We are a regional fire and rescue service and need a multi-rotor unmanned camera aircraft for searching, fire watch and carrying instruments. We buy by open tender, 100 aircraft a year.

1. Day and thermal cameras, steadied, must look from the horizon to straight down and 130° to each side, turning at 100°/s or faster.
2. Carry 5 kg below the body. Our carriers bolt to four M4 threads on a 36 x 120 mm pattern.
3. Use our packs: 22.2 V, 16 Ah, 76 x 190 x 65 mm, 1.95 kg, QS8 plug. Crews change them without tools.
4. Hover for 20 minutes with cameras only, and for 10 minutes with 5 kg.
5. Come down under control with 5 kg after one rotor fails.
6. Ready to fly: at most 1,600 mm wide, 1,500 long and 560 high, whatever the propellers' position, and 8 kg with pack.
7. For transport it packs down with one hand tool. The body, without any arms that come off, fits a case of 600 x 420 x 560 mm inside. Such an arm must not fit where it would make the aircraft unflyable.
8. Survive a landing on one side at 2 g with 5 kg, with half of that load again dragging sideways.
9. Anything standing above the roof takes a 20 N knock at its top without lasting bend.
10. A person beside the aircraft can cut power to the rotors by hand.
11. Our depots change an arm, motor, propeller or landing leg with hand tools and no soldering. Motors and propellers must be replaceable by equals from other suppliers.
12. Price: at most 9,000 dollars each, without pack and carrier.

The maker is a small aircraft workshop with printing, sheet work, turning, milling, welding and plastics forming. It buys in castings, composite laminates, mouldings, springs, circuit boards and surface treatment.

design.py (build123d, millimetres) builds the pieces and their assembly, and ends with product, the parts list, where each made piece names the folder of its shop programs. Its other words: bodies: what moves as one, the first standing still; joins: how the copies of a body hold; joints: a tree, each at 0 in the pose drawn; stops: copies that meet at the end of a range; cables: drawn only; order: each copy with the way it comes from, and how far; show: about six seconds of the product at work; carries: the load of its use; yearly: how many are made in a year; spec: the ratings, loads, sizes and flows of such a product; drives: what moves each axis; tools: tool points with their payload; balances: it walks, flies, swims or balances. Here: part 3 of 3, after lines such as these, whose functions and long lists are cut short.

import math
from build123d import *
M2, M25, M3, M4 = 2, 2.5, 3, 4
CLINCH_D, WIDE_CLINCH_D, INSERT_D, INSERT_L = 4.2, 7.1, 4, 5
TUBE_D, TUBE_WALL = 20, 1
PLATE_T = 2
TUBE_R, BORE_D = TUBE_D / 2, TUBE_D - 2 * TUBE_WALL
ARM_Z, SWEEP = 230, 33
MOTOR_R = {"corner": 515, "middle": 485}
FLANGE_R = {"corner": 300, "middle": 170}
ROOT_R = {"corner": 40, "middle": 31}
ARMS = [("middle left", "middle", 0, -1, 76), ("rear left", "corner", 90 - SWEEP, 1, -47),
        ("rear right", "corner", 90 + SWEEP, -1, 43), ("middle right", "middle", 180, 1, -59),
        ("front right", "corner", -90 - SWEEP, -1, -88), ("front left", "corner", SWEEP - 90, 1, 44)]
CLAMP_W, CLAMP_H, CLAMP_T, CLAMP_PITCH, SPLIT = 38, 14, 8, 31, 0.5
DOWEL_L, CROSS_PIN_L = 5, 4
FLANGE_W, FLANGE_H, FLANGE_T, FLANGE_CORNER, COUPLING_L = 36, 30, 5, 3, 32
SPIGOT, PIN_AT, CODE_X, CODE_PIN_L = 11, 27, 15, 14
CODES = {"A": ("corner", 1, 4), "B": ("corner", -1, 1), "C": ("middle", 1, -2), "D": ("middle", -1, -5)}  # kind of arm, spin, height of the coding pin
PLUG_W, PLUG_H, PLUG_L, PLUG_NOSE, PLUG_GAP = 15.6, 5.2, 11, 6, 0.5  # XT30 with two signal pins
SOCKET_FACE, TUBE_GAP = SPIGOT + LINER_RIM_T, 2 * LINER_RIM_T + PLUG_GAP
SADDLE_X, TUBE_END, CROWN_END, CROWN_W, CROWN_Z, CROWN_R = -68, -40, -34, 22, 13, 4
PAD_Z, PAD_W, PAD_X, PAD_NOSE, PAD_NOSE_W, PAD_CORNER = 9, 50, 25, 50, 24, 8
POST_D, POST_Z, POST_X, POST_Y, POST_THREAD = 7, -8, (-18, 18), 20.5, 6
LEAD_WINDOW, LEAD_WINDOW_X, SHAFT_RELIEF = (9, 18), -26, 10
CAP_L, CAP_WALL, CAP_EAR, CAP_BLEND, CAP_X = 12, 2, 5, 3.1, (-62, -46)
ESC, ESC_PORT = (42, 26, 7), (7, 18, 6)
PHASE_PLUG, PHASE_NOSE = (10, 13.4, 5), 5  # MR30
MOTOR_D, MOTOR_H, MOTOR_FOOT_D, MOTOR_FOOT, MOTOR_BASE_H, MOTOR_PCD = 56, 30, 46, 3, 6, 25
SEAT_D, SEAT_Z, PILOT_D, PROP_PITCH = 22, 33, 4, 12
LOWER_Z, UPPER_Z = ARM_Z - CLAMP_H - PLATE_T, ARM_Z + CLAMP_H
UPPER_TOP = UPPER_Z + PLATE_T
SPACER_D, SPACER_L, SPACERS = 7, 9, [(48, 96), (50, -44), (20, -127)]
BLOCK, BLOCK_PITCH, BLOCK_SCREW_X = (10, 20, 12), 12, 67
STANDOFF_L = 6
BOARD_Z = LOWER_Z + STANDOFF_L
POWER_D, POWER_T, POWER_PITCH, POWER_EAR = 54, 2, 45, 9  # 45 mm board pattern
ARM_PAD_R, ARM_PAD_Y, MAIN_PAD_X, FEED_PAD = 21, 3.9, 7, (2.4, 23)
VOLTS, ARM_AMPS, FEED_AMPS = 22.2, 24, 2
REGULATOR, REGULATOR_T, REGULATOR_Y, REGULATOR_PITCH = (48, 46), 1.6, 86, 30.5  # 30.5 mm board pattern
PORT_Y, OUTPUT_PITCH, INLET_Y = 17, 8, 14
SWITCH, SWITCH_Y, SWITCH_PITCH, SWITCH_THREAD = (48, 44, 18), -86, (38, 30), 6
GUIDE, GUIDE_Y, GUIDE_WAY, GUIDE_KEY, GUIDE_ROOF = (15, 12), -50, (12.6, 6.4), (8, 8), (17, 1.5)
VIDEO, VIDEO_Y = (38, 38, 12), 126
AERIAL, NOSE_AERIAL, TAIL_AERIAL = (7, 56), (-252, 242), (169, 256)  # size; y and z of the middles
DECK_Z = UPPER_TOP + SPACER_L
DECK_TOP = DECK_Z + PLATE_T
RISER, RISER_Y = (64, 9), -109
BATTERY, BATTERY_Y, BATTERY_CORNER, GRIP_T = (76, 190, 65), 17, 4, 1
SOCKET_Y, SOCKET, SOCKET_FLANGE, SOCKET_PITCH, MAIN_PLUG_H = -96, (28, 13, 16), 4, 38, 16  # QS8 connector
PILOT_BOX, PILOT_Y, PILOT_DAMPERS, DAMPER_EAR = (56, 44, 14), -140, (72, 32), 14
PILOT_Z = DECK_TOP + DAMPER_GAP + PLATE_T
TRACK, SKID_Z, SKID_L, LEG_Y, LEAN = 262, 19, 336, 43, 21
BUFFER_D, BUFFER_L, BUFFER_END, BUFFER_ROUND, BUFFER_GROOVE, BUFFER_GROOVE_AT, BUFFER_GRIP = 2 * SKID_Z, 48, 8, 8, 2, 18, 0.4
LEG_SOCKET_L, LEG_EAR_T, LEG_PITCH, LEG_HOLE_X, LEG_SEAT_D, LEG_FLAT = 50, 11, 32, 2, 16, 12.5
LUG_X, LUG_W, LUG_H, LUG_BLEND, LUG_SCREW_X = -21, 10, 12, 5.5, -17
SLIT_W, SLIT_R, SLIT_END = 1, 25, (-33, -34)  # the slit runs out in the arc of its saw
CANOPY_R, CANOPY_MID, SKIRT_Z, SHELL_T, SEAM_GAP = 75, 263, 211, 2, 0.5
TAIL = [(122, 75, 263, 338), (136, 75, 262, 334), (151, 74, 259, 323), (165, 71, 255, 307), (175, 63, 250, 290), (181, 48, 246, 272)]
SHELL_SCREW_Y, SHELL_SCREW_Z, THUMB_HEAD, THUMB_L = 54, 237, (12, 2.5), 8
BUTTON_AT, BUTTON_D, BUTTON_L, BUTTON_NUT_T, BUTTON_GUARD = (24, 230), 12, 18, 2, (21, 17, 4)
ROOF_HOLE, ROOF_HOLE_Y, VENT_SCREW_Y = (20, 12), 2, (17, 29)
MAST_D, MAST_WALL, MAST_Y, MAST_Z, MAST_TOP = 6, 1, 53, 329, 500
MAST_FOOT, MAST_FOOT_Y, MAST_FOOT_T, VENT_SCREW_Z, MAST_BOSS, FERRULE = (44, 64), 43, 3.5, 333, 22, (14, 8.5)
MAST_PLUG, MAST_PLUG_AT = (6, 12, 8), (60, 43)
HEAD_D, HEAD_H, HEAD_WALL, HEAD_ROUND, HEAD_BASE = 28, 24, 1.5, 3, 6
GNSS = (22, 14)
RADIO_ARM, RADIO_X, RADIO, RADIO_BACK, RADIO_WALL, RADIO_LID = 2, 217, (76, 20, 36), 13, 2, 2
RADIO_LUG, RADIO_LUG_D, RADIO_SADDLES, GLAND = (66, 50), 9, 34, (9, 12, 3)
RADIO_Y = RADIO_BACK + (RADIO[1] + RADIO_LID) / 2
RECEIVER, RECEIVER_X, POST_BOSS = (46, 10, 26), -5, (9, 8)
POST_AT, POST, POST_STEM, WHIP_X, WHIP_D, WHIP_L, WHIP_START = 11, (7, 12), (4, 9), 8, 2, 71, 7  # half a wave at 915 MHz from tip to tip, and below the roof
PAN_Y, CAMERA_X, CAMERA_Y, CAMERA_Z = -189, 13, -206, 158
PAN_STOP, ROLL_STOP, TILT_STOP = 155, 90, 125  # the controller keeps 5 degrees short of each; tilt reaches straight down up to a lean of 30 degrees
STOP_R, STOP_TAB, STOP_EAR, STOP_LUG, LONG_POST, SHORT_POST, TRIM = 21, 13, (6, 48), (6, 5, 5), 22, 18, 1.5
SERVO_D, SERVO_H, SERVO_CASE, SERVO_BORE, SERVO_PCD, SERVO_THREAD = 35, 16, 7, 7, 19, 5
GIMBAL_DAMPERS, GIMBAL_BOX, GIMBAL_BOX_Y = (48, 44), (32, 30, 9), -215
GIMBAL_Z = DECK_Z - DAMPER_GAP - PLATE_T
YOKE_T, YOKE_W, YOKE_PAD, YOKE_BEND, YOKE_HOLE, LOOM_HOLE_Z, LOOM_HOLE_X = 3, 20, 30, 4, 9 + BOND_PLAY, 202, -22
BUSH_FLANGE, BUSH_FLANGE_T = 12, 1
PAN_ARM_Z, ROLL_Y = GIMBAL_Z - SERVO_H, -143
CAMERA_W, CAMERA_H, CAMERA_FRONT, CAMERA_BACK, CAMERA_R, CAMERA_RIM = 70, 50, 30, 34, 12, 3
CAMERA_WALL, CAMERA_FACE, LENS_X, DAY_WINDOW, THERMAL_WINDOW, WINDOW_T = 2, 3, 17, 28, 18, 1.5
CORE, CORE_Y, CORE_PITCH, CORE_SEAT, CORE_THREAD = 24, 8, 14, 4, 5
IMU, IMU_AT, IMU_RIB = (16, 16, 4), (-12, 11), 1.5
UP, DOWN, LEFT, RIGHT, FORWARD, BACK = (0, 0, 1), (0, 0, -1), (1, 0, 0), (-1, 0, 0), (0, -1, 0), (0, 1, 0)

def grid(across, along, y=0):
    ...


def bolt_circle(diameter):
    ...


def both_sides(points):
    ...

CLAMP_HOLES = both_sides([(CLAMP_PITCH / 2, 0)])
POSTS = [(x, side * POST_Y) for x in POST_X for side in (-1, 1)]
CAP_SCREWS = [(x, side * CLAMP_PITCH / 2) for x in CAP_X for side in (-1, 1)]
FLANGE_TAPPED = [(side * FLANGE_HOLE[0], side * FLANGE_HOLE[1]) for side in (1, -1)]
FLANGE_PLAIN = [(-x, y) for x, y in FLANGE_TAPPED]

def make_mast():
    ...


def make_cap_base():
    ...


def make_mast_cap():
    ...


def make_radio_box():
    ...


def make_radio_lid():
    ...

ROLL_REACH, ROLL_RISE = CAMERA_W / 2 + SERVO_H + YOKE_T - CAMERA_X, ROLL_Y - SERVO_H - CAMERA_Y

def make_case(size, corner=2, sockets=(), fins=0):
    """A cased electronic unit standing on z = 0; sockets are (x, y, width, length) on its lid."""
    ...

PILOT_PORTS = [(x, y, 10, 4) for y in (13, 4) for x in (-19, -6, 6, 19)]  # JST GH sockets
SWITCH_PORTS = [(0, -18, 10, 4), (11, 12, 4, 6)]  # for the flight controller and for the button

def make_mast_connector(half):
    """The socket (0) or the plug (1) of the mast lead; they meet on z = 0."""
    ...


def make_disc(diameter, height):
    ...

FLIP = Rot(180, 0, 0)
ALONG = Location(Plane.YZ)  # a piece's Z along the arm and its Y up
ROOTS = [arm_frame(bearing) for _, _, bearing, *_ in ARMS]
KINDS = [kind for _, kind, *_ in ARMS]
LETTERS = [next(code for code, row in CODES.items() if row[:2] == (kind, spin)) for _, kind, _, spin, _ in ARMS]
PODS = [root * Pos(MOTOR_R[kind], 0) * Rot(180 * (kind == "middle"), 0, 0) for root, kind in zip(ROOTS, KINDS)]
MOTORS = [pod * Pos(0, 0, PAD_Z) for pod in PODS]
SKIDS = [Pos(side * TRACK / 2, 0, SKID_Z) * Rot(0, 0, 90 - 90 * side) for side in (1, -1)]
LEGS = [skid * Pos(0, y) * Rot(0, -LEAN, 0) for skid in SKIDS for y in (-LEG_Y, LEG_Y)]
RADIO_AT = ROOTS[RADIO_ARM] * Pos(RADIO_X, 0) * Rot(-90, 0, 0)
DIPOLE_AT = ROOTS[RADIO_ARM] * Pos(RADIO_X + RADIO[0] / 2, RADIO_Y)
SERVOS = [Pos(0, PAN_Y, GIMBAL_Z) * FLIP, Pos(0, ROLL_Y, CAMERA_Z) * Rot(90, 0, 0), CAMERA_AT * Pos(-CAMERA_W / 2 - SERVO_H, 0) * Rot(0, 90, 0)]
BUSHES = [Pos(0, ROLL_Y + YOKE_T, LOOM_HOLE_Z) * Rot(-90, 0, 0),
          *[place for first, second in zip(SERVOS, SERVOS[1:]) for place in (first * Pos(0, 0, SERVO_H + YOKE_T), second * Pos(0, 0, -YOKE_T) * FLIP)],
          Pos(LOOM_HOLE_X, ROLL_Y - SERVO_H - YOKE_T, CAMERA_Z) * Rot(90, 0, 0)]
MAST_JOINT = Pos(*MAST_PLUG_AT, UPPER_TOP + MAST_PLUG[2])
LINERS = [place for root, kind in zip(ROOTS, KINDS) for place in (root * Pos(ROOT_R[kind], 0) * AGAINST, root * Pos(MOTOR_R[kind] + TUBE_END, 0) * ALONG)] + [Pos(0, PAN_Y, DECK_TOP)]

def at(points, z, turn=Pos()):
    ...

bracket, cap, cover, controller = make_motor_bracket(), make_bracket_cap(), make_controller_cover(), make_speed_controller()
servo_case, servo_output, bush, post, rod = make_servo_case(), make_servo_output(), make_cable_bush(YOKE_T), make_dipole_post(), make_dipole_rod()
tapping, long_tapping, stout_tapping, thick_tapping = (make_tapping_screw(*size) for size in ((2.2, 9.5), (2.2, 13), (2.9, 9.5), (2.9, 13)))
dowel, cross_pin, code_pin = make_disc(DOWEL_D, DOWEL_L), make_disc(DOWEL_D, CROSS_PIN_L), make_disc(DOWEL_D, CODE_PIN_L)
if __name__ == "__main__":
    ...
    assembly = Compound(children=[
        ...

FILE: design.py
        *[Pos(0, y, VENT_SCREW_Z) * FLIP * tapping for y in VENT_SCREW_Y],  # Vent screw
        Pos(0, MAST_Y, MAST_Z) * Rot(0, -90, 0) * make_mast(),  # Mast-1
        Pos(0, MAST_Y, MAST_TOP - HEAD_H) * make_cap_base(),  # Cap base-1
        Pos(0, MAST_Y, MAST_TOP - HEAD_H + HEAD_BASE) * make_disc(*GNSS),  # Satellite receiver-1
        Pos(0, MAST_Y, MAST_TOP - HEAD_H + 2) * make_mast_cap(),  # Mast cap-1
        MAST_JOINT * make_mast_connector(0),  # Mast socket-1
        MAST_JOINT * make_mast_connector(1),  # Mast plug-1
        RADIO_AT * make_radio_box(),  # Radio box-1
        RADIO_AT * Pos(RADIO_SADDLES / 2, 0, TUBE_R - TUBE_WALL) * dowel,  # Box dowel-1
        RADIO_AT * Pos(0, 0, RADIO_BACK + RADIO[1]) * make_radio_lid(),  # Radio lid-1
        *[RADIO_AT * place * tapping for place in at(grid(*RADIO_LUG), RADIO_BACK + RADIO[1] + RADIO_LID)],  # Lid screw
        RADIO_AT * Pos(RECEIVER_X, 0, RADIO_BACK + RADIO_WALL) * make_case((RECEIVER[0], RECEIVER[2], RECEIVER[1])),  # Control receiver-1
        *[RADIO_AT * Pos(x, 0) * FLIP * ALONG * cap for x in (-RADIO_SADDLES / 2, RADIO_SADDLES / 2)],  # Box cap
        *[RADIO_AT * place * thick_tapping for place in at(grid(RADIO_SADDLES, CLAMP_PITCH), -CAP_EAR, FLIP)],  # Box screw
        *[DIPOLE_AT * turn * Pos(0, 0, POST_AT) * ALONG * post for turn in (Pos(), FLIP)],  # Dipole post
        *[DIPOLE_AT * turn * Pos(WHIP_X, 0, WHIP_START) * rod for turn in (Pos(), FLIP)],  # Dipole rod
    ])


# ================================================================ cables
def cable(diameter, colour, *corners):
    """A cable along straight runs with bends of three diameters; a body's name among the corners holds for those after it."""
    body, points = "frame", []
    for corner in corners:
        if isinstance(corner, str):
            body = corner
        else:
            points.append((body, Vector(corner)))
    ways = [(b - a).normalized() for (_, a), (_, b) in zip(points, points[1:])]
    through = [(*points[0], ways[0])]
    for (body, point), before, after in zip(points[1:], ways, ways[1:]):
        lead = 3 * diameter * math.tan(math.radians(before.get_angle(after)) / 2)
        for spot, way in ((point - before * lead, before), (point + after * lead, after)):
            if (spot - through[-1][1]).dot(way) > 0.5:
                through.append((body, spot, way))
    if (points[-1][1] - through[-1][1]).dot(ways[-1]) < 0.5:
        through.pop()
    through.append((*points[-1], ways[-1]))
    return {"d": diameter, "finish": colour + " rubber", "through": [[body, [round(v, 2) for v in spot], [round(v, 3) for v in way]] for body, spot, way in through]}


def cores(diameter, colours, across, *corners):
    """Cores that run side by side along one way; across is the step from one to the next where they start."""
    points = [Vector(corner) for corner in corners if not isinstance(corner, str)]
    ways = [(b - a).normalized() for a, b in zip(points, points[1:])]
    step = Vector(across)
    steps = [step]
    for before, after in zip(ways, ways[1:] + ways[-1:]):
        steps.append(step - before * step.dot(before + after) / before.dot(before + after))
        step = steps[-1] - after * steps[-1].dot(after)

    def beside(k):
        shifted = (point + step * (k - (len(colours) - 1) / 2) for point, step in zip(points, steps))
        return [corner if isinstance(corner, str) else next(shifted) for corner in corners]

    return [cable(diameter, colour, *beside(k)) for k, colour in enumerate(colours)]


def seen(place, *points):
    return [(place * Pos(*point)).position for point in points]


MAIN_WIRE, ARM_WIRE, FEED_WIRE, CORE_WIRE, SIGNAL_WIRE, LOOM = 6, 3, 1.7, 1.2, 1.6, 1.8  # 8, 16 and 22 AWG silicone wire, thin PTFE leads, twisted pairs, looms and coax
DUCT_Z, OVER_Z = UPPER_TOP + 2.5, UPPER_TOP + 5.5  # between the upper plate and the deck: the lanes, and where a lead crosses them
PILOT_REAR, PILOT_TOP, PIN_ROW_Z = PILOT_Y + PILOT_BOX[1] / 2, PILOT_Z + PILOT_BOX[2], PILOT_Z + 7
POWER_TOP, SWITCH_TOP = BOARD_Z + POWER_T, LOWER_Z + PLATE_T + SWITCH[2]
SIGNAL_RISERS = [(21.5, 0), (17.5, 17), (-17.5, 17), (-21.5, 0), (-19.5, -19), (19.5, -19)]
BOX_REAR, BOX_Z = GIMBAL_BOX_Y + GIMBAL_BOX[1] / 2, DECK_TOP + GIMBAL_BOX[2] / 2
SUPPLY, PLAIN, ABREAST = ("red", "black"), ("black", "black"), (CORE_WIRE + 0.1, 0, 0)


def arm_cables(k):
    """The motor's leads run the length of the speed controller, so that it swings open with its cover and bares both plugs and the motor's screws."""
    root, pod, kind = ROOTS[k], PODS[k], KINDS[k]
    socket, plug, mouth = FLANGE_R[kind] + SOCKET_FACE - PLUG_L, FLANGE_R[kind] + SOCKET_FACE + PLUG_GAP + PLUG_L, MOTOR_R[kind] + TUBE_END
    esc_x, esc_z, rise = MOTOR_R[kind] - ESC[0] / 2 - PLUG_L, (-1 if kind == "middle" else 1) * (POST_Z + ESC[2] / 2), 1
    phase_x, phase_z = ESC[0] / 2 - ESC_PORT[0] - PHASE_PLUG[0], POST_Z + ESC[2] + ESC_PORT[2] / 2

    def outer(y):
        return seen(root, (plug, y, 0), (mouth - 40, y, 0), (mouth - 12, y, esc_z), (esc_x, y, esc_z))

    cables = []
    for y, colour in zip((ARM_PAD_Y, -ARM_PAD_Y), SUPPLY):
        cables.append(cable(ARM_WIRE, colour, *seen(root, (ARM_PAD_R, y, POWER_TOP - ARM_Z), (ARM_PAD_R, y, rise), (socket - 30, y, 0), (socket, y, 0))))
        cables.append(cable(ARM_WIRE, colour, *outer(y)))
    x, y = SIGNAL_RISERS[k]
    cables.append(cable(SIGNAL_WIRE, "white", *seen(root, (socket, 0, 0), (socket - 10, 0, 0), (socket - 40, 0, 5), (ROOT_R[kind] - 2, 0, 5)),
                        (x, y, ARM_Z + 5), (x, y, DUCT_Z), (x, RISER_Y, DUCT_Z), (x, RISER_Y, PIN_ROW_Z), (x, PILOT_REAR, PIN_ROW_Z)))
    cables.append(cable(SIGNAL_WIRE, "white", *outer(0)))
    for y in (-4, 0, 4):
        cables.append(cable(ARM_WIRE, "black", *seen(pod, (phase_x, y, phase_z), (LEAD_WINDOW_X, y, phase_z), (LEAD_WINDOW_X, y, PAD_Z + MOTOR_FOOT))))
    return cables


def hub_cables():
    cables, crest, plug_top = [], POWER_TOP + 3 * MAIN_WIRE, DECK_Z + SOCKET[2] + MAIN_PLUG_H
    inlet_y, inlet_z = REGULATOR_Y - INLET_Y - 3, BOARD_Z + REGULATOR_T + 3
    for side, colour in zip((1, -1), SUPPLY):
        x, close = side * MAIN_PAD_X, side * (GUIDE_WAY[0] - GUIDE_WAY[1]) / 2
        cables.append(cable(MAIN_WIRE, colour, (x, BATTERY_Y - BATTERY[1] / 2, plug_top + 3 * MAIN_WIRE), (x, SOCKET_Y, plug_top + 3 * MAIN_WIRE), (x, SOCKET_Y, plug_top)))
        cables.append(cable(MAIN_WIRE, colour, (x, SOCKET_Y, DECK_Z - 2 * SOCKET_FLANGE), (x, SOCKET_Y, SWITCH_TOP)))
        cables.append(cable(MAIN_WIRE, colour, (close, SWITCH_Y + SWITCH[1] / 2, ARM_Z), (close, -37, ARM_Z), (side * 4.5, -25, crest), (x, 0, crest), (x, 0, POWER_TOP)))
        x, bridge = side * FEED_PAD[0], POWER_TOP + 3 * FEED_WIRE + 0.5
        cables.append(cable(FEED_WIRE, colour, (x, FEED_PAD[1], POWER_TOP), (x, FEED_PAD[1], bridge), (x, 40, bridge), (x / 2, inlet_y - 12, inlet_z), (x / 2, inlet_y, inlet_z)))
    return cables

def avionics_cables():
    outlet, board_top, port_y = REGULATOR_Y + PORT_Y, BOARD_Z + REGULATOR_T, PILOT_Y + PILOT_PORTS[0][1]
    port_z, over, video_y, video_z = PILOT_TOP - 3, PILOT_TOP + 6, VIDEO_Y - VIDEO[1] / 2, UPPER_Z - VIDEO[2] / 2 + 1
    pins, (sense_y, button_y), button_x = (2, 0, 0), (SWITCH_Y + port[1] for port in SWITCH_PORTS), SWITCH_PORTS[1][0]  # JST PH pitch
    pair_x = -pins[0] / 2  # the 5 V pair takes the first two ways of its three-way plug

    def to_pilot(x, lane, y=port_y):
        return [(lane, RISER_Y, DUCT_Z), (lane, RISER_Y, over), (x, y, over), (x, y, port_z)]

    def to_video(x, lane, y):
        return [(lane, y - 22, DUCT_Z), (lane, y - 14, OVER_Z), (x, y, OVER_Z), (x, y + 8, video_z), (x, video_y, video_z)]

    gland, under, beside = RADIO_X - RADIO[0] / 2 - GLAND[1], -TUBE_R - 1.5, SERVO_BORE / 2 + 1.5
    receiver_in, receiver_out = (RADIO_X + RECEIVER_X + side * RECEIVER[0] / 2 for side in (-1, 1))
    post_end, ceiling, (plug_x, plug_y) = RADIO_X + RADIO[0] / 2 - POST_STEM[1], MAST_Z - 3, MAST_PLUG_AT
    return [
        cable(LOOM, "red", (0, sense_y, SWITCH_TOP - 3), (0, sense_y, SWITCH_TOP + 5), (0, RISER_Y, OVER_Z), (0, RISER_Y, PIN_ROW_Z), (0, PILOT_REAR, PIN_ROW_Z)),
        *cores(CORE_WIRE, SUPPLY, ABREAST, (pair_x, outlet, board_top), (pair_x, outlet, DUCT_Z), (pair_x, 62, DUCT_Z), (-8, 34, OVER_Z), (-27.5, 26, OVER_Z), (-27.5, 10, DUCT_Z), *to_pilot(-19, -27.5, port_y - 9)),
        *cores(CORE_WIRE, ("yellow", "black"), pins, (OUTPUT_PITCH, outlet, board_top), (OUTPUT_PITCH, outlet, OVER_Z), (OUTPUT_PITCH, 72, OVER_Z), (31.5, 52, OVER_Z), (31.5, 38, DUCT_Z), (31.5, -130, DUCT_Z),
               (beside, PAN_Y + 30, DUCT_Z), (beside, PAN_Y + 2, DUCT_Z), (beside, PAN_Y, BOX_Z), (beside, BOX_REAR, BOX_Z)),
        *cores(CORE_WIRE, ("yellow", "black"), pins, (-OUTPUT_PITCH, outlet, board_top), (-OUTPUT_PITCH, outlet, video_z), (-OUTPUT_PITCH, video_y, video_z)),
        cable(LOOM, "blue", (6, port_y - 9, port_z), (6, port_y - 9, over), (6, PAN_Y - 18, over), (6, PAN_Y - 18, DECK_TOP + GIMBAL_BOX[2])),
        # The mast lead's loop beside the battery lets the shell rise clear before its plug is pulled.
        *cores(CORE_WIRE, SUPPLY, (0, ABREAST[0], 0), (0, MAST_Y, MAST_TOP - HEAD_H + HEAD_BASE), (0, MAST_Y, ceiling), (33, MAST_Y, ceiling - 0.5), (44, MAST_Y, 318), (48, MAST_Y, 305), (48, 105, 300),
               (54, 105, 280), (plug_x, plug_y, 280), (plug_x, plug_y, UPPER_TOP + 2 * MAST_PLUG[2])),
        *cores(CORE_WIRE, SUPPLY, (0, ABREAST[0] + 0.2, 0), (plug_x - MAST_PLUG[0] / 2, plug_y, OVER_Z), (46, plug_y - 8, OVER_Z), (24.5, 16, OVER_Z), (24.5, 0, DUCT_Z), *to_pilot(19, 24.5)),
        # Silicone seals and grips the receiver's leads in the box's gland. They rise through the upper plate's rear window well clear of its edges.
        *cores(CORE_WIRE, PLAIN, (0, 0, ABREAST[0]), *seen(ROOTS[RADIO_ARM], (receiver_in, RADIO_Y, 0), (gland - 4, RADIO_Y, 0), (gland - 19, 10, under), (gland - 36, -14, under)),
               (-24.5, 114, ARM_Z + 6), (-21, 100, ARM_Z + 6), (-21, 82, DUCT_Z), (-24.5, 66, DUCT_Z), *to_pilot(-19, -24.5)),
        *cores(CORE_WIRE, ("green", "green"), ABREAST, (BUTTON_AT[0], TAIL[-1][0] - BUTTON_L, BUTTON_AT[1]), (BUTTON_AT[0], 120, BUTTON_AT[1]), (BUTTON_AT[0], 92, DUCT_Z),
               (27.5, 70, DUCT_Z), (27.5, -58, DUCT_Z), (27.5, -66, OVER_Z), (button_x, button_y, OVER_Z), (button_x, button_y, SWITCH_TOP - 3)),
        cable(LOOM, "grey", (-beside, BOX_REAR, BOX_Z), (-beside, PAN_Y, BOX_Z), (-beside, PAN_Y + 2, DUCT_Z), (-beside, PAN_Y + 30, DUCT_Z), (-30.5, -130, DUCT_Z), *to_video(-12, -30.5, 76)),
        cable(LOOM, "brown", (0, NOSE_AERIAL[0] + AERIAL[0] / 2, NOSE_AERIAL[1]), (0, NOSE_AERIAL[0] + 12, NOSE_AERIAL[1]), (-13, PAN_Y - 34, DUCT_Z), (-13, PAN_Y + 34, DUCT_Z), (-33, -131, DUCT_Z), *to_video(-16, -33, 84)),
        cable(LOOM, "brown", (0, TAIL_AERIAL[0] - AERIAL[0] / 2, TAIL_AERIAL[1]), (0, TAIL_AERIAL[0] - 11, TAIL_AERIAL[1]), (0, TAIL_AERIAL[0] - 17, video_z), (0, video_y + VIDEO[1], video_z)),
        *[cable(CORE_WIRE, "white", *seen(ROOTS[RADIO_ARM], (receiver_out, RADIO_Y - 2, z / 2), (post_end - 3, RADIO_Y, z), (post_end, RADIO_Y, z))) for z in (-POST_AT, POST_AT)],
    ]


def gimbal_cables():
    """Thin leads lie abreast in the hollow shafts: to the roll motor, to the tilt motor, two to the cameras, and to their gyroscope.
    On the roll yoke they lie flat and pass through a bush to its outside, 3 mm clear of the tilting camera."""
    bend, pitch, tilt_back, back = 3 * CORE_WIRE, ABREAST[0], YOKE_T - ROLL_REACH, ROLL_Y - SERVO_H
    under, behind, ahead, outside = PAN_ARM_Z - YOKE_T - bend - 1, ROLL_Y + YOKE_T + bend + 1, back - YOKE_T - BUSH_FLANGE_T - 1, -ROLL_REACH - BUSH_FLANGE_T - 1.5
    thermal, (imu_x, imu_y), imu_z = CAMERA_X - LENS_X - CORE / 2, IMU_AT, CAMERA_Z + CAMERA_H / 2 - CAMERA_WALL - IMU[2] / 2

    def down(x):
        return [(x, BOX_REAR, BOX_Z), (x, PAN_Y, BOX_Z), (x, PAN_Y, GIMBAL_Z - 2), "pan", (x, PAN_Y, under), (x, ROLL_Y - 14, under), (x, ROLL_Y - 7, LOOM_HOLE_Z), (x, behind, LOOM_HOLE_Z)]

    def round_yoke(x, lift):
        """Abreast where they enter the roll shaft, one above the other where they leave it."""
        z = CAMERA_Z + lift
        return [(x, behind, z), (x, ROLL_Y - 2, z), "roll", (0, back + 3, z), (0, ahead, z), (LOOM_HOLE_X, ahead, z), (LOOM_HOLE_X, back + 2, z), (outside, back + 2, z),
                (outside, CAMERA_Y, z), (tilt_back + 2, CAMERA_Y, z)]

    return [
        cable(CORE_WIRE, "black", (0, BOX_REAR, BOX_Z - 2), (0, PAN_Y - 2.6, BOX_Z - 2), (0, PAN_Y - 2.6, GIMBAL_Z - 2)),
        cable(CORE_WIRE, "black", *down(2 * pitch), (2 * pitch, behind, CAMERA_Z), (2 * pitch, ROLL_Y - 2, CAMERA_Z)),
        cable(CORE_WIRE, "black", *down(-pitch), *round_yoke(-pitch, -1.5 * pitch)),
        *[cable(CORE_WIRE, "black", *down(x), *round_yoke(x, lift), "camera", (thermal, CAMERA_Y, CAMERA_Z + lift)) for x, lift in ((-2 * pitch, -pitch / 2), (0, pitch / 2))],
        cable(CORE_WIRE, "black", *down(pitch), *round_yoke(pitch, 1.5 * pitch), "camera", (thermal - 1.5, CAMERA_Y, CAMERA_Z + 1.5 * pitch), (thermal - 1.5, CAMERA_Y + imu_y, CAMERA_Z + CORE / 2 + 3),
              (CAMERA_X + imu_x - IMU[0] / 2 - 4, CAMERA_Y + imu_y, imu_z), (CAMERA_X + imu_x - IMU[0] / 2, CAMERA_Y + imu_y, imu_z)),
        *cores(CORE_WIRE, SUPPLY, (0, pitch, 0), "camera", (thermal + CORE, CAMERA_Y, CAMERA_Z), (CAMERA_X + LENS_X - CORE / 2, CAMERA_Y, CAMERA_Z)),
    ]


# ================================================================ the product
def copies(name, *numbers):
    return [f"{name}-{n}" for n in numbers]


def lot(name, k, count):
    """The k-th lot of so many copies."""
    return copies(name, *range(k * count + 1, (k + 1) * count + 1))


def nth(k, names):
    """An arm's number among those that have the same name."""
    return names[:k + 1].count(names[k])


def tube(k, end):
    names = ["Radio" if (i, end) == (RADIO_ARM, "inner") else kind.capitalize() for i, kind in enumerate(KINDS)]
    return f"{names[k]} {end} tube-{nth(k, names)}"


def couplings(k):
    return lot(f"Coupling {LETTERS[k]}", nth(k, LETTERS) - 1, 2)


def propeller(k):
    return f"{'Anticlockwise' if ARMS[k][3] > 0 else 'Clockwise'} propeller-{nth(k, [arm[3] for arm in ARMS])}"


def way(place, *direction):
    return [round(v, 5) for v in (place * Pos(*direction)).position - place.position]


def put(names, direction=None, travel=30):
    names = [names] if isinstance(names, str) else names
    return {"put": names, "from": list(direction), "travel": travel} if direction else {"put": names}


def made(name, material, finish, **more):
    return {name: {"folder": name.lower().replace(" ", "_"), "material": material, "finish": finish, **more}}


def unit(bought, finish, grams, material="aluminium 6061-T6", **more):
    return {"bought": bought, "finish": finish, "material": material, "grams": grams, **more}


def tapped(size, points, start, end):
    return [{"male": False, "d": size, "pitch": {M2: 0.4, M25: 0.45, M3: 0.5, M4: 0.7}[size], "from": [x, y, start], "to": [x, y, end]} for x, y in points]


def through(size, start, end):
    return [{**tapped(size, [(0, 0)], 0, 0)[0], "from": list(start), "to": list(end)}]


SIX = range(len(ARMS))
ALLOY, STRONG, SHEET, NYLON = "aluminium 6061-T6", "aluminium 7075-T6", "aluminium 5052-H32", "PA12"
DARK, BLACK, BRIGHT = "#1c1c1e anodised", "#161617 plastic", "aluminium"
MOTOR = "brushless outrunner motor 5010, 24N28P, 300 rpm/V, 22.2 V 530 W"
SERVO = "gimbal motor 2808 with hollow shaft and magnetic encoder, 12 V 6 W"
FIXED_PARTS, TURNING_PARTS = ("Motor base", "Motor stator", "Motor winding"), ("Motor bell", "Motor magnets", "Motor shaft", "Motor circlip")
SOCKET_TOP = Location(Plane.XY.rotated((0, LEAN, 0)))
# Every screw that goes into metal is set with medium threadlocker, but for the canopy's thumb screws; the clamp bolts take 0.8 N m and the leg screws 2.5.
SCREWS = {"ISO4762 M3x16": ["Rail screw"], "ISO4762 M2x8": ["Core screw"], "ISO4762 M3x10": ["Flange screw", "Cap screw", "Pinch screw"], "ISO4762 M3x12": ["Propeller screw"],
          "ISO4762 M3x22": ["Clamp bolt"], "ISO7380 M2.5x6": ["Gimbal screw"], "ISO7380 M4x40": ["Leg screw"],
          "ISO7380 M3x6": ["Cover screw", "Board screw", "Spacer screw", "Socket screw", "Switch screw"],
          "ISO7380 M3x8": ["Clamp screw", "Motor screw", "Block screw", "Fairing screw", "Keeper screw"],
          "TAPPING 2.2x9.5": ["Vent screw", "Lid screw"], "TAPPING 2.2x13": ["Camera screw"], "TAPPING 2.9x9.5": ["Stop screw"], "TAPPING 2.9x13": ["Box screw"]}

PIECES = {
    **made("Lower plate", ALLOY, DARK), **made("Upper plate", ALLOY, DARK), **made("Deck", ALLOY, DARK), **made("Pilot plate", ALLOY, DARK),
    **made("Gimbal plate", ALLOY, DARK), **made("Controller cover", ALLOY, DARK), **made("Propeller plate", ALLOY, "#6f6d6b anodised"),
    **made("Pan arm", SHEET, DARK), **made("Roll yoke", SHEET, DARK), **made("Upper clamp", ALLOY, DARK),
    **made("Lower clamp", ALLOY, DARK, threads=[thread for x, _ in CLAMP_HOLES for thread in through(M3, (x, SPLIT, 0), (x, CLAMP_H, 0))]),
    **made("Corner inner tube", ALLOY, DARK), **made("Corner outer tube", ALLOY, DARK), **made("Middle inner tube", ALLOY, DARK), **made("Middle outer tube", ALLOY, DARK),
    **made("Radio inner tube", ALLOY, DARK), **made("Leg pillar", ALLOY, DARK),
    **made("Strut", ALLOY, DARK), **made("Skid", ALLOY, DARK), **made("Mast", STRONG, DARK), **made("Mast ferrule", ALLOY, DARK),
    **{name: piece for code in CODES for name, piece in made(f"Coupling {code}", ALLOY, DARK, threads=tapped(M3, FLANGE_TAPPED, 0, FLANGE_T)).items()},
    **made("Motor bracket", ALLOY, BRIGHT, threads=tapped(M3, CAP_SCREWS, SPLIT, PAD_Z) + tapped(M3, POSTS, POST_Z, POST_Z + POST_THREAD)),
    **made("Bracket cap", ALLOY, BRIGHT), "Box cap": {"folder": "bracket_cap", "material": ALLOY, "finish": DARK},
    **made("Spacer", ALLOY, DARK, threads=tapped(M3, [(0, 0)], 0, SPACER_L)),
    **made("Canopy block", ALLOY, DARK, threads=tapped(M3, [(BLOCK_SCREW_X - CANOPY_R + SHELL_T, y) for y in (-BLOCK_PITCH / 2, BLOCK_PITCH / 2)], 0, -BLOCK[2])
           + through(M3, (0, 0, SHELL_SCREW_Z - UPPER_Z), (-BLOCK[0], 0, SHELL_SCREW_Z - UPPER_Z))),
    **made("Leg socket", ALLOY, DARK, threads=[thread for y in (-LEG_PITCH / 2, LEG_PITCH / 2) for thread in through(M4, *seen(SOCKET_TOP, (LEG_HOLE_X, y, 0), (LEG_HOLE_X, y, -LEG_EAR_T)))]
           + through(M3, *[(LUG_SCREW_X, y, LUG_H / 2 - LEG_SOCKET_L) for y in (-SLIT_W / 2, -LUG_W / 2)])),
    **made("Dipole post", "brass C360", "nickel"), **made("Dipole rod", "stainless spring steel 301", "nickel", flexible=True),
    **made("Skid buffer", "rubber EPDM", "black rubber"), **made("Grip pad", "foam", "black rubber"), **made("Canopy shell", "ASA", BLACK), **made("Nose fairing", "ASA", "#161617 paint"),
    **{name: piece for title in ("Nose frame", "Tail closure", "Roof vent", "Mast foot", "Cap base", "Mast cap", "Skid tee", "Plug carrier", "Radio box", "Radio lid",
                                 "Left camera shell", "Right camera shell", "Tube liner", "Slot liner", "Lead guide", "Battery stop", "Aerial holder") for name, piece in made(title, NYLON, BLACK).items()},
    **made("Power board", "FR4", "black plastic"), **made("Regulator board", "FR4", "green plastic"),
    **{name: {"bought": size, "finish": "blackened steel"} for size, names in SCREWS.items() for name in names},
    "Clinch nut": {"bought": "CLINCH M3"}, "Standoff": {"bought": f"STANDOFF M3x{STANDOFF_L}"}, "Insert": {"bought": f"INSERT M3x{INSERT_L}"},
    "Payload standoff": {"bought": f"STANDOFF M4x{STANDOFF_L}"}, "Stop post": {"bought": f"STANDOFF M3x{LONG_POST}", "finish": "blackened steel"},
    **{name: {"bought": f"STANDOFF M3x{SHORT_POST}", "finish": "blackened steel"} for name in ("Tilt post", "Keeper post")},
    **{name: {"bought": f"ISO2338 3x{DOWEL_L}"} for name in ("Root dowel", "Bracket dowel", "Box dowel")},
    "Cross pin": {"bought": f"ISO2338 3x{CROSS_PIN_L}", "finish": "blackened steel"}, "Coding pin": {"bought": f"ISO2338 3x{CODE_PIN_L}", "finish": "blackened steel"},
    "Keeper washer": unit("large washer ISO 7093 M3", "steel", 0.35, "stainless steel 304"),
    "Canopy screw": unit(f"knurled thumb screw DIN 653 M3x{THUMB_L} with a nylon locking patch", "blackened steel", 2.5, "stainless steel 304",
                         threads=[{"male": True, "d": M3, "pitch": 0.5, "from": [0, 0, 0], "to": [0, 0, -THUMB_L]}]),
    "Button nut": unit("panel nut M12 x 0.75, 14 across flats", "nickel", 1, "brass C360", threads=[{"male": False, "d": BUTTON_D, "pitch": 0.75, "from": [0, 0, 0], "to": [0, 0, BUTTON_NUT_T]}]),
    "Mast socket": unit("latching connector 6-way female, 2 A", "white plastic", 0.6, "PA6"), "Mast plug": unit("latching connector 6-way male, 2 A", "white plastic", 0.6, "PA6"),
    "Enable button": unit("two-pole latching push button switch 12 mm, 36 V 2 A", "#b02018 anodised", 8, threads=[{"male": True, "d": BUTTON_D, "pitch": 0.75, "from": [0, 0, 0], "to": [0, 0, -10]}]),
    "Motor base": unit(MOTOR, DARK, 28, threads=tapped(M3, bolt_circle(MOTOR_PCD), 0, MOTOR_BASE_H)),
    "Motor stator": unit(MOTOR, "steel", 50, "electrical steel M270-35A"), "Motor winding": unit(MOTOR, "copper", 28, "copper"),
    "Motor bearing": unit(MOTOR, "steel", 2.5, "bearing steel 100Cr6"),
    "Motor bell": unit(MOTOR, DARK, 32, threads=tapped(M3, both_sides([(PROP_PITCH / 2, 0)]), SEAT_Z, SEAT_Z - 8)),
    "Motor magnets": unit(MOTOR, "nickel", 18, "sintered steel"), "Motor shaft": unit(MOTOR, "steel", 5.5, "stainless steel 420"),
    "Motor circlip": unit(MOTOR, "blackened steel", 0.2, "spring steel"),
    "Anticlockwise propeller": unit("carbon propeller 18.5 x 6.1 CCW", "#777573 plastic", 34, "PA6-GF30"),
    "Clockwise propeller": unit("carbon propeller 18.5 x 6.1 CW", "#777573 plastic", 34, "PA6-GF30"),
    "Speed controller": unit("potted brushless speed controller with input capacitors, sockets and speed report, 22.2 V 40 A", DARK, 18),
    "Controller plug": unit("connector XT30(2+2), 15 A steady, 30 A peak", "#303030 plastic", 1.5, "PA6"), "Phase plug": unit("connector MR30, 15 A steady, 30 A peak", "#303030 plastic", 1.5, "PA6"),
    "Main switch": unit("solid-state anti-spark power switch, 60 V 200 A, with voltage and current sensor and 5 V 3 A output", DARK, 50, threads=tapped(M3, grid(*SWITCH_PITCH), 0, SWITCH_THREAD)),
    "Arm socket": unit("connector XT30(2+2) female, 15 A steady, 30 A peak", "#e0b020 plastic", 1.5, "PA6"), "Arm plug": unit("connector XT30(2+2) male, 15 A steady, 30 A peak", "#e0b020 plastic", 1.5, "PA6"),
    "Battery": unit("lithium polymer battery 6S 22.2 V 16 Ah 15C with protection board and thermistor", "#3a3f47 plastic", 1950, "PET"),
    "Battery strap": unit("hook-and-loop strap 20 mm", "black fabric", 6, "fabric"),
    "Battery socket": unit("panel connector QS8 male, 150 A", "#303030 plastic", 16, "PA6", threads=tapped(M3, both_sides([(SOCKET_PITCH / 2, 0)]), 0, -SOCKET_FLANGE)),
    "Battery plug": unit("anti-spark connector QS8 female, 150 A", "#303030 plastic", 14, "PA6"),
    "Damper": unit("ball damper 13 x 12", "#58b8d8 rubber", 1.2, "silicone"),
    "Cable bush": unit("flanged nylon bush 7 x 9 x 3", BLACK, 0.15, "PA6"), "Plate bush": unit("flanged nylon bush 7 x 9 x 2", BLACK, 0.15, "PA6"),
    "Flight controller": unit("flight controller with gyroscopes, accelerometers and barometer, 5 V 2.5 W", "#2c2c30 plastic", 42, "ABS"),
    "Gimbal controller": unit("three-axis gimbal controller, 12 V 1 W", DARK, 15), "Video transmitter": unit("2.4 GHz video transmitter with two aerial sockets, 12 V 4 W", DARK, 31),
    "Video aerial": unit("2.4 GHz dipole aerial with coaxial lead", BLACK, 4, "ABS"), "Camera gyroscope": unit("gyroscope and accelerometer module for the gimbal controller, 5 V 0.05 W", DARK, 2),
    "Control receiver": unit("915 MHz control receiver, 5 V 0.5 W", "#2c2c30 plastic", 14, "ABS"),
    "Satellite receiver": unit("GNSS receiver with helix aerial and compass, 5 V 0.3 W", "#d8d4c8 plastic", 10, "ABS"),
    "Gimbal motor case": unit(SERVO, DARK, 26, threads=tapped(M25, bolt_circle(SERVO_PCD), 0, SERVO_THREAD)),
    "Gimbal motor output": unit(SERVO, DARK, 20, threads=tapped(M25, bolt_circle(SERVO_PCD), SERVO_H, SERVO_H - SERVO_THREAD)),
    **{name: unit(bought, BRIGHT, grams, threads=[thread for z in (-CORE_PITCH / 2, CORE_PITCH / 2) for thread in through(M2, (0, -CORE / 2, z), (0, CORE_THREAD - CORE / 2, z))])
       for name, bought, grams in (("Day camera", "daylight camera module with lens, 12 V 1.5 W", 48), ("Thermal camera", "thermal camera module with lens, 12 V 0.8 W", 30))},
    "Day window": unit("coated glass window 28 x 1.5", "clear", 2.3, "glass"), "Thermal window": unit("germanium window 18 x 1.5", "dark grey glass", 2, "glass"),
}


def arm_joins(k):
    n, inner, outer = k + 1, tube(k, "inner"), tube(k, "outer")
    joins = [[f"Root dowel-{n}", f"Lower clamp-{2 * n - 1}", "press"], *[[liner, end, "glue"] for liner, end in zip(lot("Tube liner", k, 2), (inner, outer))]]
    # Carriers and connectors are set in silicone while mated to a master half; it yields a little, and is cut through for a repair.
    for end, half, pin, carrier, plug in zip((inner, outer), couplings(k), lot("Cross pin", k, 2), lot("Plug carrier", k, 2), (f"Arm socket-{n}", f"Arm plug-{n}")):
        joins += [[half, end, "glue"], [pin, half, "press"], [carrier, end, "glue"], [plug, carrier, "glue"]]
    joins += [[f"Coding pin-{n}", couplings(k)[0], "press"], *[[part, outer, "clamp"] for part in [f"Motor bracket-{n}", *lot("Bracket cap", k, 2)]]]
    joins += [[f"{plug} plug-{n}", f"Speed controller-{n}", "press"] for plug in ("Controller", "Phase")]  # held by sprung contacts, and pulled by hand
    return joins + [[f"Bracket dowel-{n}", f"Motor bracket-{n}", "press"], [f"Speed controller-{n}", f"Controller cover-{n}", "glue"]]  # thermal tape


def leg_joins(k):
    n, skid = k + 1, f"Skid-{k // 2 + 1}"
    return [[f"Skid tee-{n}", skid, "glue"], [f"Strut-{n}", f"Skid tee-{n}", "glue"], [f"Leg socket-{n}", f"Strut-{n}", "clamp"], [f"Skid buffer-{n}", skid, "press"]]


JOINS = [
    *[join for k in SIX for join in arm_joins(k)], *[join for k in range(4) for join in leg_joins(k)],
    *[[nut, "Lower plate-1", "press"] for nut in lot("Standoff", 0, 8) + lot("Payload standoff", 0, 4)],
    *[[post, "Gimbal plate-1", "press"] for post in ("Stop post-1", *lot("Keeper post", 0, 2))], ["Stop post-2", "Pan arm-1", "press"], ["Tilt post-1", "Roll yoke-1", "press"],
    *[[nut, "Upper plate-1", "press"] for nut in lot("Clinch nut", 0, 2)],  # standoffs and nuts are self-clinching: the sheet flows into their grooves
    *[[insert, host, "press"] for k, host in enumerate(("Nose frame-1", "Tail closure-1")) for insert in lot("Insert", k, 4)],  # knurled and melted in
    *[[damper, plate, "snap"] for k, other in enumerate(("Pilot plate-1", "Gimbal plate-1")) for damper in lot("Damper", k, 4) for plate in ("Deck-1", other)],
    *[[strap, "Battery-1", "tie"] for strap in lot("Battery strap", 0, 2)],
    ["Battery plug-1", "Battery socket-1", "press"], ["Mast plug-1", "Mast socket-1", "press"],  # held by sprung contacts and by a latch, and pulled by hand
    *[[bush, host, "glue"] for bush, host in zip(lot("Cable bush", 0, 6), 3 * ["Pan arm-1"] + 3 * ["Roll yoke-1"])], ["Plate bush-1", "Gimbal plate-1", "glue"],
    [f"Tube liner-{len(LINERS)}", "Deck-1", "glue"], ["Video aerial-1", "Aerial holder-1", "glue"], ["Video aerial-2", "Tail closure-1", "glue"],
    *[[a + "-1", b + "-1", "glue"] for a, b in (
        ("Grip pad", "Deck"), ("Flight controller", "Pilot plate"), ("Gimbal controller", "Deck"), ("Video transmitter", "Upper plate"),
        ("Control receiver", "Radio box"), ("Mast socket", "Upper plate"),  # these six sit on double-sided tape, which is cut through to change them
        ("Nose frame", "Nose fairing"), ("Aerial holder", "Deck"), ("Slot liner", "Deck"), ("Mast foot", "Canopy shell"), ("Mast ferrule", "Mast foot"), ("Mast", "Mast ferrule"), ("Cap base", "Mast"), ("Mast cap", "Cap base"), ("Satellite receiver", "Cap base"),
        ("Day window", "Left camera shell"), ("Thermal window", "Right camera shell"), ("Camera gyroscope", "Right camera shell"), ("Box dowel", "Radio box"))],
    *[join for n in (1, 2) for join in ([f"Dipole post-{n}", "Radio box-1", "glue"], [f"Dipole rod-{n}", f"Dipole post-{n}", "solder"], [f"Box cap-{n}", tube(RADIO_ARM, "inner"), "clamp"])],
    ["Radio box-1", tube(RADIO_ARM, "inner"), "clamp"],
]


def gear_steps(side):
    legs, steps = (2 * side, 2 * side + 1), [put(f"Skid-{side + 1}")]
    for k in legs:
        along = way(LEGS[k], 0, 0, 1)
        steps += [put(f"Skid tee-{k + 1}", way(SKIDS[side], 0, 1 if k % 2 else -1, 0), SKID_L / 2), put(f"Strut-{k + 1}", along), put(f"Leg socket-{k + 1}", along, LEG_SOCKET_L),
                  put(f"Pinch screw-{k + 1}", way(LEGS[k], 0, 1, 0), 12), put(f"Skid buffer-{k + 1}", way(SKIDS[side], 0, 1 if k % 2 else -1, 0), BUFFER_L)]
    return [{"group": f"leg {side + 1}", "steps": steps}, put(f"@leg {side + 1}", DOWN), put(lot("Leg screw", side, 4), UP, 45)]


def tube_steps(k, i):
    """The inner (0) or outer (1) tube with its coupling half."""
    out, side = way(ROOTS[k], 1 - 2 * i, 0, 0), way(ROOTS[k], 0, 2 * i - 1, 0)
    return [put(tube(k, ("inner", "outer")[i])), put(couplings(k)[i], out, 50), put(lot("Cross pin", k, 2)[i], side), put(lot("Tube liner", k, 2)[i], [-v for v in out])]


def connector_steps(k, i):
    """The lead is drawn through the tube, connector first; the carrier goes round it, and both are pushed back into the tube's end."""
    name, out = ("Arm socket", "Arm plug")[i] + f"-{k + 1}", way(ROOTS[k], 1 - 2 * i, 0, 0)
    return [{"group": f"connector {k + 1}.{i + 1}", "steps": [put(lot("Plug carrier", k, 2)[i]), put(name, out)]}, put(f"@connector {k + 1}.{i + 1}", out, 40)]


def root_steps(k):
    arm = {"group": f"inner arm {k + 1}", "steps": [*tube_steps(k, 0), put(f"Coding pin-{k + 1}", way(ROOTS[k], 1, 0, 0))]}
    return [put(f"Root dowel-{k + 1}", UP), arm, put(f"@inner arm {k + 1}", UP), *connector_steps(k, 0), put(lot("Upper clamp", k, 2), UP)]


def outer_arm_steps(k):
    n, up, down, out, inward = k + 1, way(PODS[k], *UP), way(PODS[k], *DOWN), way(ROOTS[k], 1, 0, 0), way(ROOTS[k], -1, 0, 0)
    motor = [f"{part}-{n}" for part in FIXED_PARTS + TURNING_PARTS] + lot("Motor bearing", k, 2)
    pod = {"group": f"pod {n}", "steps": [put(f"Motor bracket-{n}"), put(f"Bracket dowel-{n}", up), put(motor, up), put(lot("Motor screw", k, 4), down)]}
    cooler = {"group": f"controller {n}", "steps": [put(f"Controller cover-{n}"), put(f"Speed controller-{n}", up), put([f"Controller plug-{n}", f"Phase plug-{n}"], inward, 8)]}
    steps = [*tube_steps(k, 1), *connector_steps(k, 1), pod, put(f"@pod {n}", up), put(lot("Bracket cap", k, 2), down), put(lot("Cap screw", k, 4), down),
             cooler, put(f"@controller {n}", down), put(lot("Cover screw", k, 4), down)]
    seats = [(side * 12, y) for side in (-1, 1) for _, y in FLANGE_PLAIN]
    screws = [{"put": [screw], "path": [way(ROOTS[k], x, 0, 0), [0, 0, 3 * z]]} for screw, (x, z) in zip(lot("Flange screw", k, 4), seats)]
    return [{"group": f"outer arm {n}", "steps": steps}, put(f"@outer arm {n}", out), *screws]


def propeller_steps(k):
    up = way(PODS[k], *UP)
    return [put(propeller(k), up), put(f"Propeller plate-{k + 1}", up), put(lot("Propeller screw", k, 2), up)]


def servo(k):
    return [f"Gimbal motor case-{k + 1}", f"Gimbal motor output-{k + 1}"]


GIMBAL_STEPS = [
    put("Gimbal plate-1"), put("Stop post-1", UP), put(lot("Keeper post", 0, 2), DOWN), put(servo(0), DOWN), put(lot("Gimbal screw", 0, 4), UP),
    {"group": "pan arm", "steps": [put("Pan arm-1"), put("Stop post-2", BACK)]}, put("@pan arm", DOWN), put(lot("Gimbal screw", 1, 4), DOWN, 12),
    put(servo(1), FORWARD), put(lot("Gimbal screw", 2, 4), BACK),
    {"group": "roll yoke", "steps": [put("Roll yoke-1"), put("Tilt post-1", RIGHT)]}, put("@roll yoke", FORWARD), put(lot("Gimbal screw", 3, 4), FORWARD),
    put("Plate bush-1", UP), *[put(bush, way(place, *UP), 5) for bush, place in zip(lot("Cable bush", 0, 6), BUSHES)],
    {"group": "camera", "steps": [
        put("Right camera shell-1"), put(servo(2), RIGHT), put(lot("Gimbal screw", 5, 4), LEFT, 40), put("Thermal window-1", FORWARD), put("Camera gyroscope-1", LEFT),
        put("Thermal camera-1", LEFT, 40), put(lot("Core screw", 0, 2), DOWN),
        {"group": "day side", "steps": [put("Left camera shell-1"), put("Day window-1", FORWARD), put("Day camera-1", RIGHT, 40), put(lot("Core screw", 1, 2), DOWN)]},
        put("@day side", LEFT), put(lot("Camera screw", 0, 2), LEFT, 50)]},
    put("@camera", DOWN, 60), put(lot("Gimbal screw", 4, 4), RIGHT), put(lot("Damper", 1, 4), UP)]
SIDEWAYS, ACROSS, OUTWARD = way(RADIO_AT, *UP), way(RADIO_AT, *DOWN), way(RADIO_AT, *LEFT)
# The harness is soldered on the bench, with the power board preheated: battery socket, main switch, lead guide and board, six arm leads and the regulator's feed.
# Every free end has a keyed plug, and it is laid into the open hub as one, so no iron is needed there.
HARNESS_STEPS = [put(["Power board-1", "Lead guide-1", "Main switch-1", "Battery socket-1"], UP), put(lot("Switch screw", 0, 4), DOWN), put("Regulator board-1", UP), put(lot("Board screw", 0, 8), UP)]
ORDER = [
    put("Lower plate-1"), put(lot("Standoff", 0, 8), DOWN), put(lot("Payload standoff", 0, 4), UP), put(lot("Lower clamp", 0, 12), UP), put(lot("Clamp screw", 0, 24), DOWN),
    *HARNESS_STEPS, put(lot("Leg pillar", 0, 8), UP), *[step for k in SIX for step in root_steps(k)],
    {"group": "upper plate", "steps": [put("Upper plate-1"), put(lot("Clinch nut", 0, 2), DOWN), put("Mast socket-1", UP), put("Video transmitter-1", DOWN), put(lot("Canopy block", 0, 4), DOWN),
                                       put(lot("Block screw", 0, 8), UP), put(lot("Spacer", 0, 6), UP), put(lot("Spacer screw", 0, 6), DOWN)]},
    put("@upper plate", UP, 45), put(lot("Clamp bolt", 0, 24), UP, 40), *gear_steps(0), *gear_steps(1),
    {"group": "deck", "steps": [put("Deck-1"), put(["Slot liner-1", f"Tube liner-{len(LINERS)}"], UP), put(["Grip pad-1", "Gimbal controller-1", *lot("Battery stop", 0, 2)], UP),
                                put(lot("Stop screw", 0, 4), DOWN), put(lot("Damper", 0, 4), UP), put("Aerial holder-1", DOWN), put("Video aerial-1", DOWN, 60)]},
    put("@deck", UP), put(lot("Spacer screw", 1, 6), UP), put(lot("Socket screw", 0, 2), UP), put("Pilot plate-1", UP), put("Flight controller-1", UP),
    {"group": "gimbal", "steps": GIMBAL_STEPS}, put("@gimbal", DOWN, 20), put(lot("Keeper washer", 0, 2), UP), put(lot("Keeper screw", 0, 2), UP),
    *[step for k in SIX for step in outer_arm_steps(k)],
    {"group": "radio", "steps": [put("Radio box-1"), put("Box dowel-1", ACROSS), put("Control receiver-1", SIDEWAYS), put(lot("Dipole post", 0, 2), OUTWARD),
                                 put("Dipole rod-1", UP), put("Dipole rod-2", DOWN), put("Radio lid-1", SIDEWAYS), put(lot("Lid screw", 0, 4), SIDEWAYS)]},
    put("@radio", SIDEWAYS), put(lot("Box cap", 0, 2), ACROSS), put(lot("Box screw", 0, 4), ACROSS),
    {"group": "nose", "steps": [put("Nose frame-1"), put(lot("Insert", 0, 4), DOWN), put("Nose fairing-1", FORWARD)]}, put("@nose", FORWARD, 160),
    {"group": "tail", "steps": [put("Tail closure-1"), put(lot("Insert", 1, 4), DOWN), put("Video aerial-2", DOWN, 80), put("Enable button-1", BACK), put("Button nut-1", FORWARD)]},
    put("@tail", BACK, 80), put(lot("Fairing screw", 0, 8), DOWN, 40), put(lot("Rail screw", 0, 2), UP, 40),
    *[step for k in SIX for step in propeller_steps(k)],
    # As before each flight: with the button out and the drives dead, the battery goes in last, and the shell is closed by hand.
    put("Battery-1", UP, 90), {"put": lot("Battery strap", 0, 2), "in_place": "tied"}, put("Mast plug-1", UP, 90),
    {"put": ["Battery plug-1"], "path": [[0, 0, 10], [0, 10, 0], [0, 0, 70]]},
    {"group": "shell", "steps": [put("Canopy shell-1"), put("Roof vent-1", UP), {"group": "foot", "steps": [put("Mast foot-1"), put("Mast ferrule-1", UP)]}, put("@foot", DOWN),
                                 put(lot("Vent screw", 0, 2), DOWN), put("Mast-1", UP), put("Cap base-1", UP), put("Satellite receiver-1", UP), put("Mast cap-1", UP)]},
    put("@shell", UP, 140), put(lot("Canopy screw", 0, 2), LEFT, 12), put(lot("Canopy screw", 1, 2), RIGHT, 12),
]
PAYLOAD, THRUST = 5, 35  # kg, and N from one rotor at full speed
LANDING, DRIFT = 230, 0.5  # N on one skid at 2 g with the payload, and the share of it that drags sideways
ROTORS = [arm[0] + " rotor" for arm in ARMS]
GIMBAL_AXES = [("pan", "frame", "pan", UP, PAN_STOP), ("roll", "pan", "roll", BACK, ROLL_STOP), ("tilt", "roll", "camera", LEFT, TILT_STOP)]
GIMBAL_STOPS = [("Pan arm-1", "Stop post-1"), ("Roll yoke-1", "Stop post-2"), ("Right camera shell-1", "Tilt post-1")]

def flying(turns, seconds, **gimbal):
    return {"move": {**{rotor: 360 * turns for rotor in ROTORS}, **gimbal}, "seconds": seconds, "steady": True}


product = {
    "name": "Hexacopter camera aircraft",
    "yearly": 100,
    "pieces": PIECES,
    "bodies": {
        "frame": ["Lower plate-1"],
        **{rotor: [f"{part}-{k + 1}" for part in (*TURNING_PARTS, "Propeller plate")] + [propeller(k), *lot("Propeller screw", k, 2)] for k, rotor in enumerate(ROTORS)},
        "pan": ["Gimbal motor output-1", "Pan arm-1", "Gimbal motor case-2", *lot("Gimbal screw", 1, 4), *lot("Gimbal screw", 2, 4), *copies("Cable bush", 1, 2, 3), "Stop post-2"],
        "roll": ["Gimbal motor output-2", "Roll yoke-1", "Gimbal motor case-3", *lot("Gimbal screw", 3, 4), *lot("Gimbal screw", 4, 4), *copies("Cable bush", 4, 5, 6), "Tilt post-1"],
        "camera": ["Gimbal motor output-3", "Right camera shell-1", "Left camera shell-1", "Thermal camera-1", "Day camera-1", "Thermal window-1", "Day window-1", "Camera gyroscope-1",
                   *lot("Gimbal screw", 5, 4), *lot("Core screw", 0, 4), *lot("Camera screw", 0, 2)]},
    "joins": JOINS,
    "joints": [*[{"name": rotor, "type": "hinge", "on": "frame", "moves": rotor, "at": list(MOTORS[k].position), "axis": [0, 0, ARMS[k][3]]} for k, rotor in enumerate(ROTORS)],
               *[{"name": name, "type": "hinge", "on": on, "moves": moves, "at": list(SERVOS[k].position), "axis": list(axis), "range": [-swing, swing]}
                 for k, (name, on, moves, axis, swing) in enumerate(GIMBAL_AXES)]],
    "stops": [{"joint": axis[0], "at": side * axis[4], "between": list(pair)} for axis, pair in zip(GIMBAL_AXES, GIMBAL_STOPS) for side in (-1, 1)],
    # 300 rpm/V gives 0.032 N m an ampere: 15 A steady, 24 A at 5600 rpm, where a rotor lifts 35 N.
    "drives": [*[{"joint": rotor, "by": [f"Motor base-{k + 1}", f"Motor bell-{k + 1}"], "rated": 0.48, "peak": 0.76, "speed": 5600 * 6} for k, rotor in enumerate(ROTORS)],
               *[{"joint": axis[0], "by": servo(k), "rated": 0.06, "peak": 0.12, "speed": 120} for k, axis in enumerate(GIMBAL_AXES)]],
    "tools": [{"on": "Lower plate-1", "at": [0, 0, LOWER_Z + PLATE_T - STANDOFF_L], "payload_kg": PAYLOAD}],  # amid the four payload standoffs, on their end faces
    "balances": True,
    # Supply rails
    #   22.2 V, 145 A peak: battery > QS8 plug > 8 AWG pair > main switch > 8 AWG pair > power board > 16 AWG pairs and XT30 plugs (24 A each) > six 40 A speed controllers
    #     > MR30 plug and three phase leads each. The board's suppressor clamps at 42 V; its capacitors bear 50 V and the converters 60.
    #   22.2 V, 2 A: 5 A fuse on the power board > 22 AWG pair > plug on the regulator board > a fuse for each of its two converters.
    #   12 V, 2.1 A peak: regulator board > yellow and black pairs > gimbal controller (three motors, their encoders, the camera's gyroscope, both cameras) and video transmitter.
    #   5 V, 1 A, twice: main switch > red loom, and regulator board > red and black pair > the flight controller's two supply inputs.
    #     It feeds the satellite receiver and the control receiver through two multicore leads each.
    #     The pair's JST PH plug has three ways, so that it fits neither of the two-way 12 V sockets beside its own.
    # Stop: enable button > two green two-core leads, one from each of its contacts, in parallel > the main switch's own input.
    #   With the button out or both leads broken the 22.2 V rail is cut, whatever the flight controller does.
    #   Red loom: the main switch's readings of pack voltage and current > flight controller, for the low-battery warning, return and landing.
    #   White pairs: flight controller > speed controllers, which sense the rotors from the windings and report their speed on the same pair. Blue loom: flight controller > gimbal controller.
    #   Black multicore leads through the hollow shafts: gimbal controller > pan, roll and tilt motors with their encoders, cameras, and the gyroscope that steadies them.
    #   Grey loom: video > transmitter. Brown coax: transmitter > the upright aerials in the plastic nose and tail, of which one is always clear of hub and battery.
    "cables": [*[one for k in SIX for one in arm_cables(k)], *hub_cables(), *avionics_cables(), *gimbal_cables()],
    "order": ORDER,
    "show": [flying(1, 1, tilt=30), flying(3, 1.2, pan=60, tilt=60), flying(6, 1.6, pan=-90, tilt=30, roll=20), flying(9, 1.2, pan=0, tilt=90, roll=-20), flying(11, 1, tilt=0, roll=0)],
    "carries": [{"on": lot("Payload standoff", 0, 4), "newtons": round(PAYLOAD * 9.81)}],
    "spec": {"grams": 6040,
             "volts": VOLTS, "loads": [*[{"on": f"Motor base-{k + 1}", "newtons": THRUST, "way": list(UP), "at": list(MOTORS[k].position)} for k in (0, 1)],
                                       {"on": "Skid-1", "newtons": round(LANDING * math.hypot(1, DRIFT)), "way": [DRIFT, 0, 1], "at": list(SKIDS[0].position)}]},
}
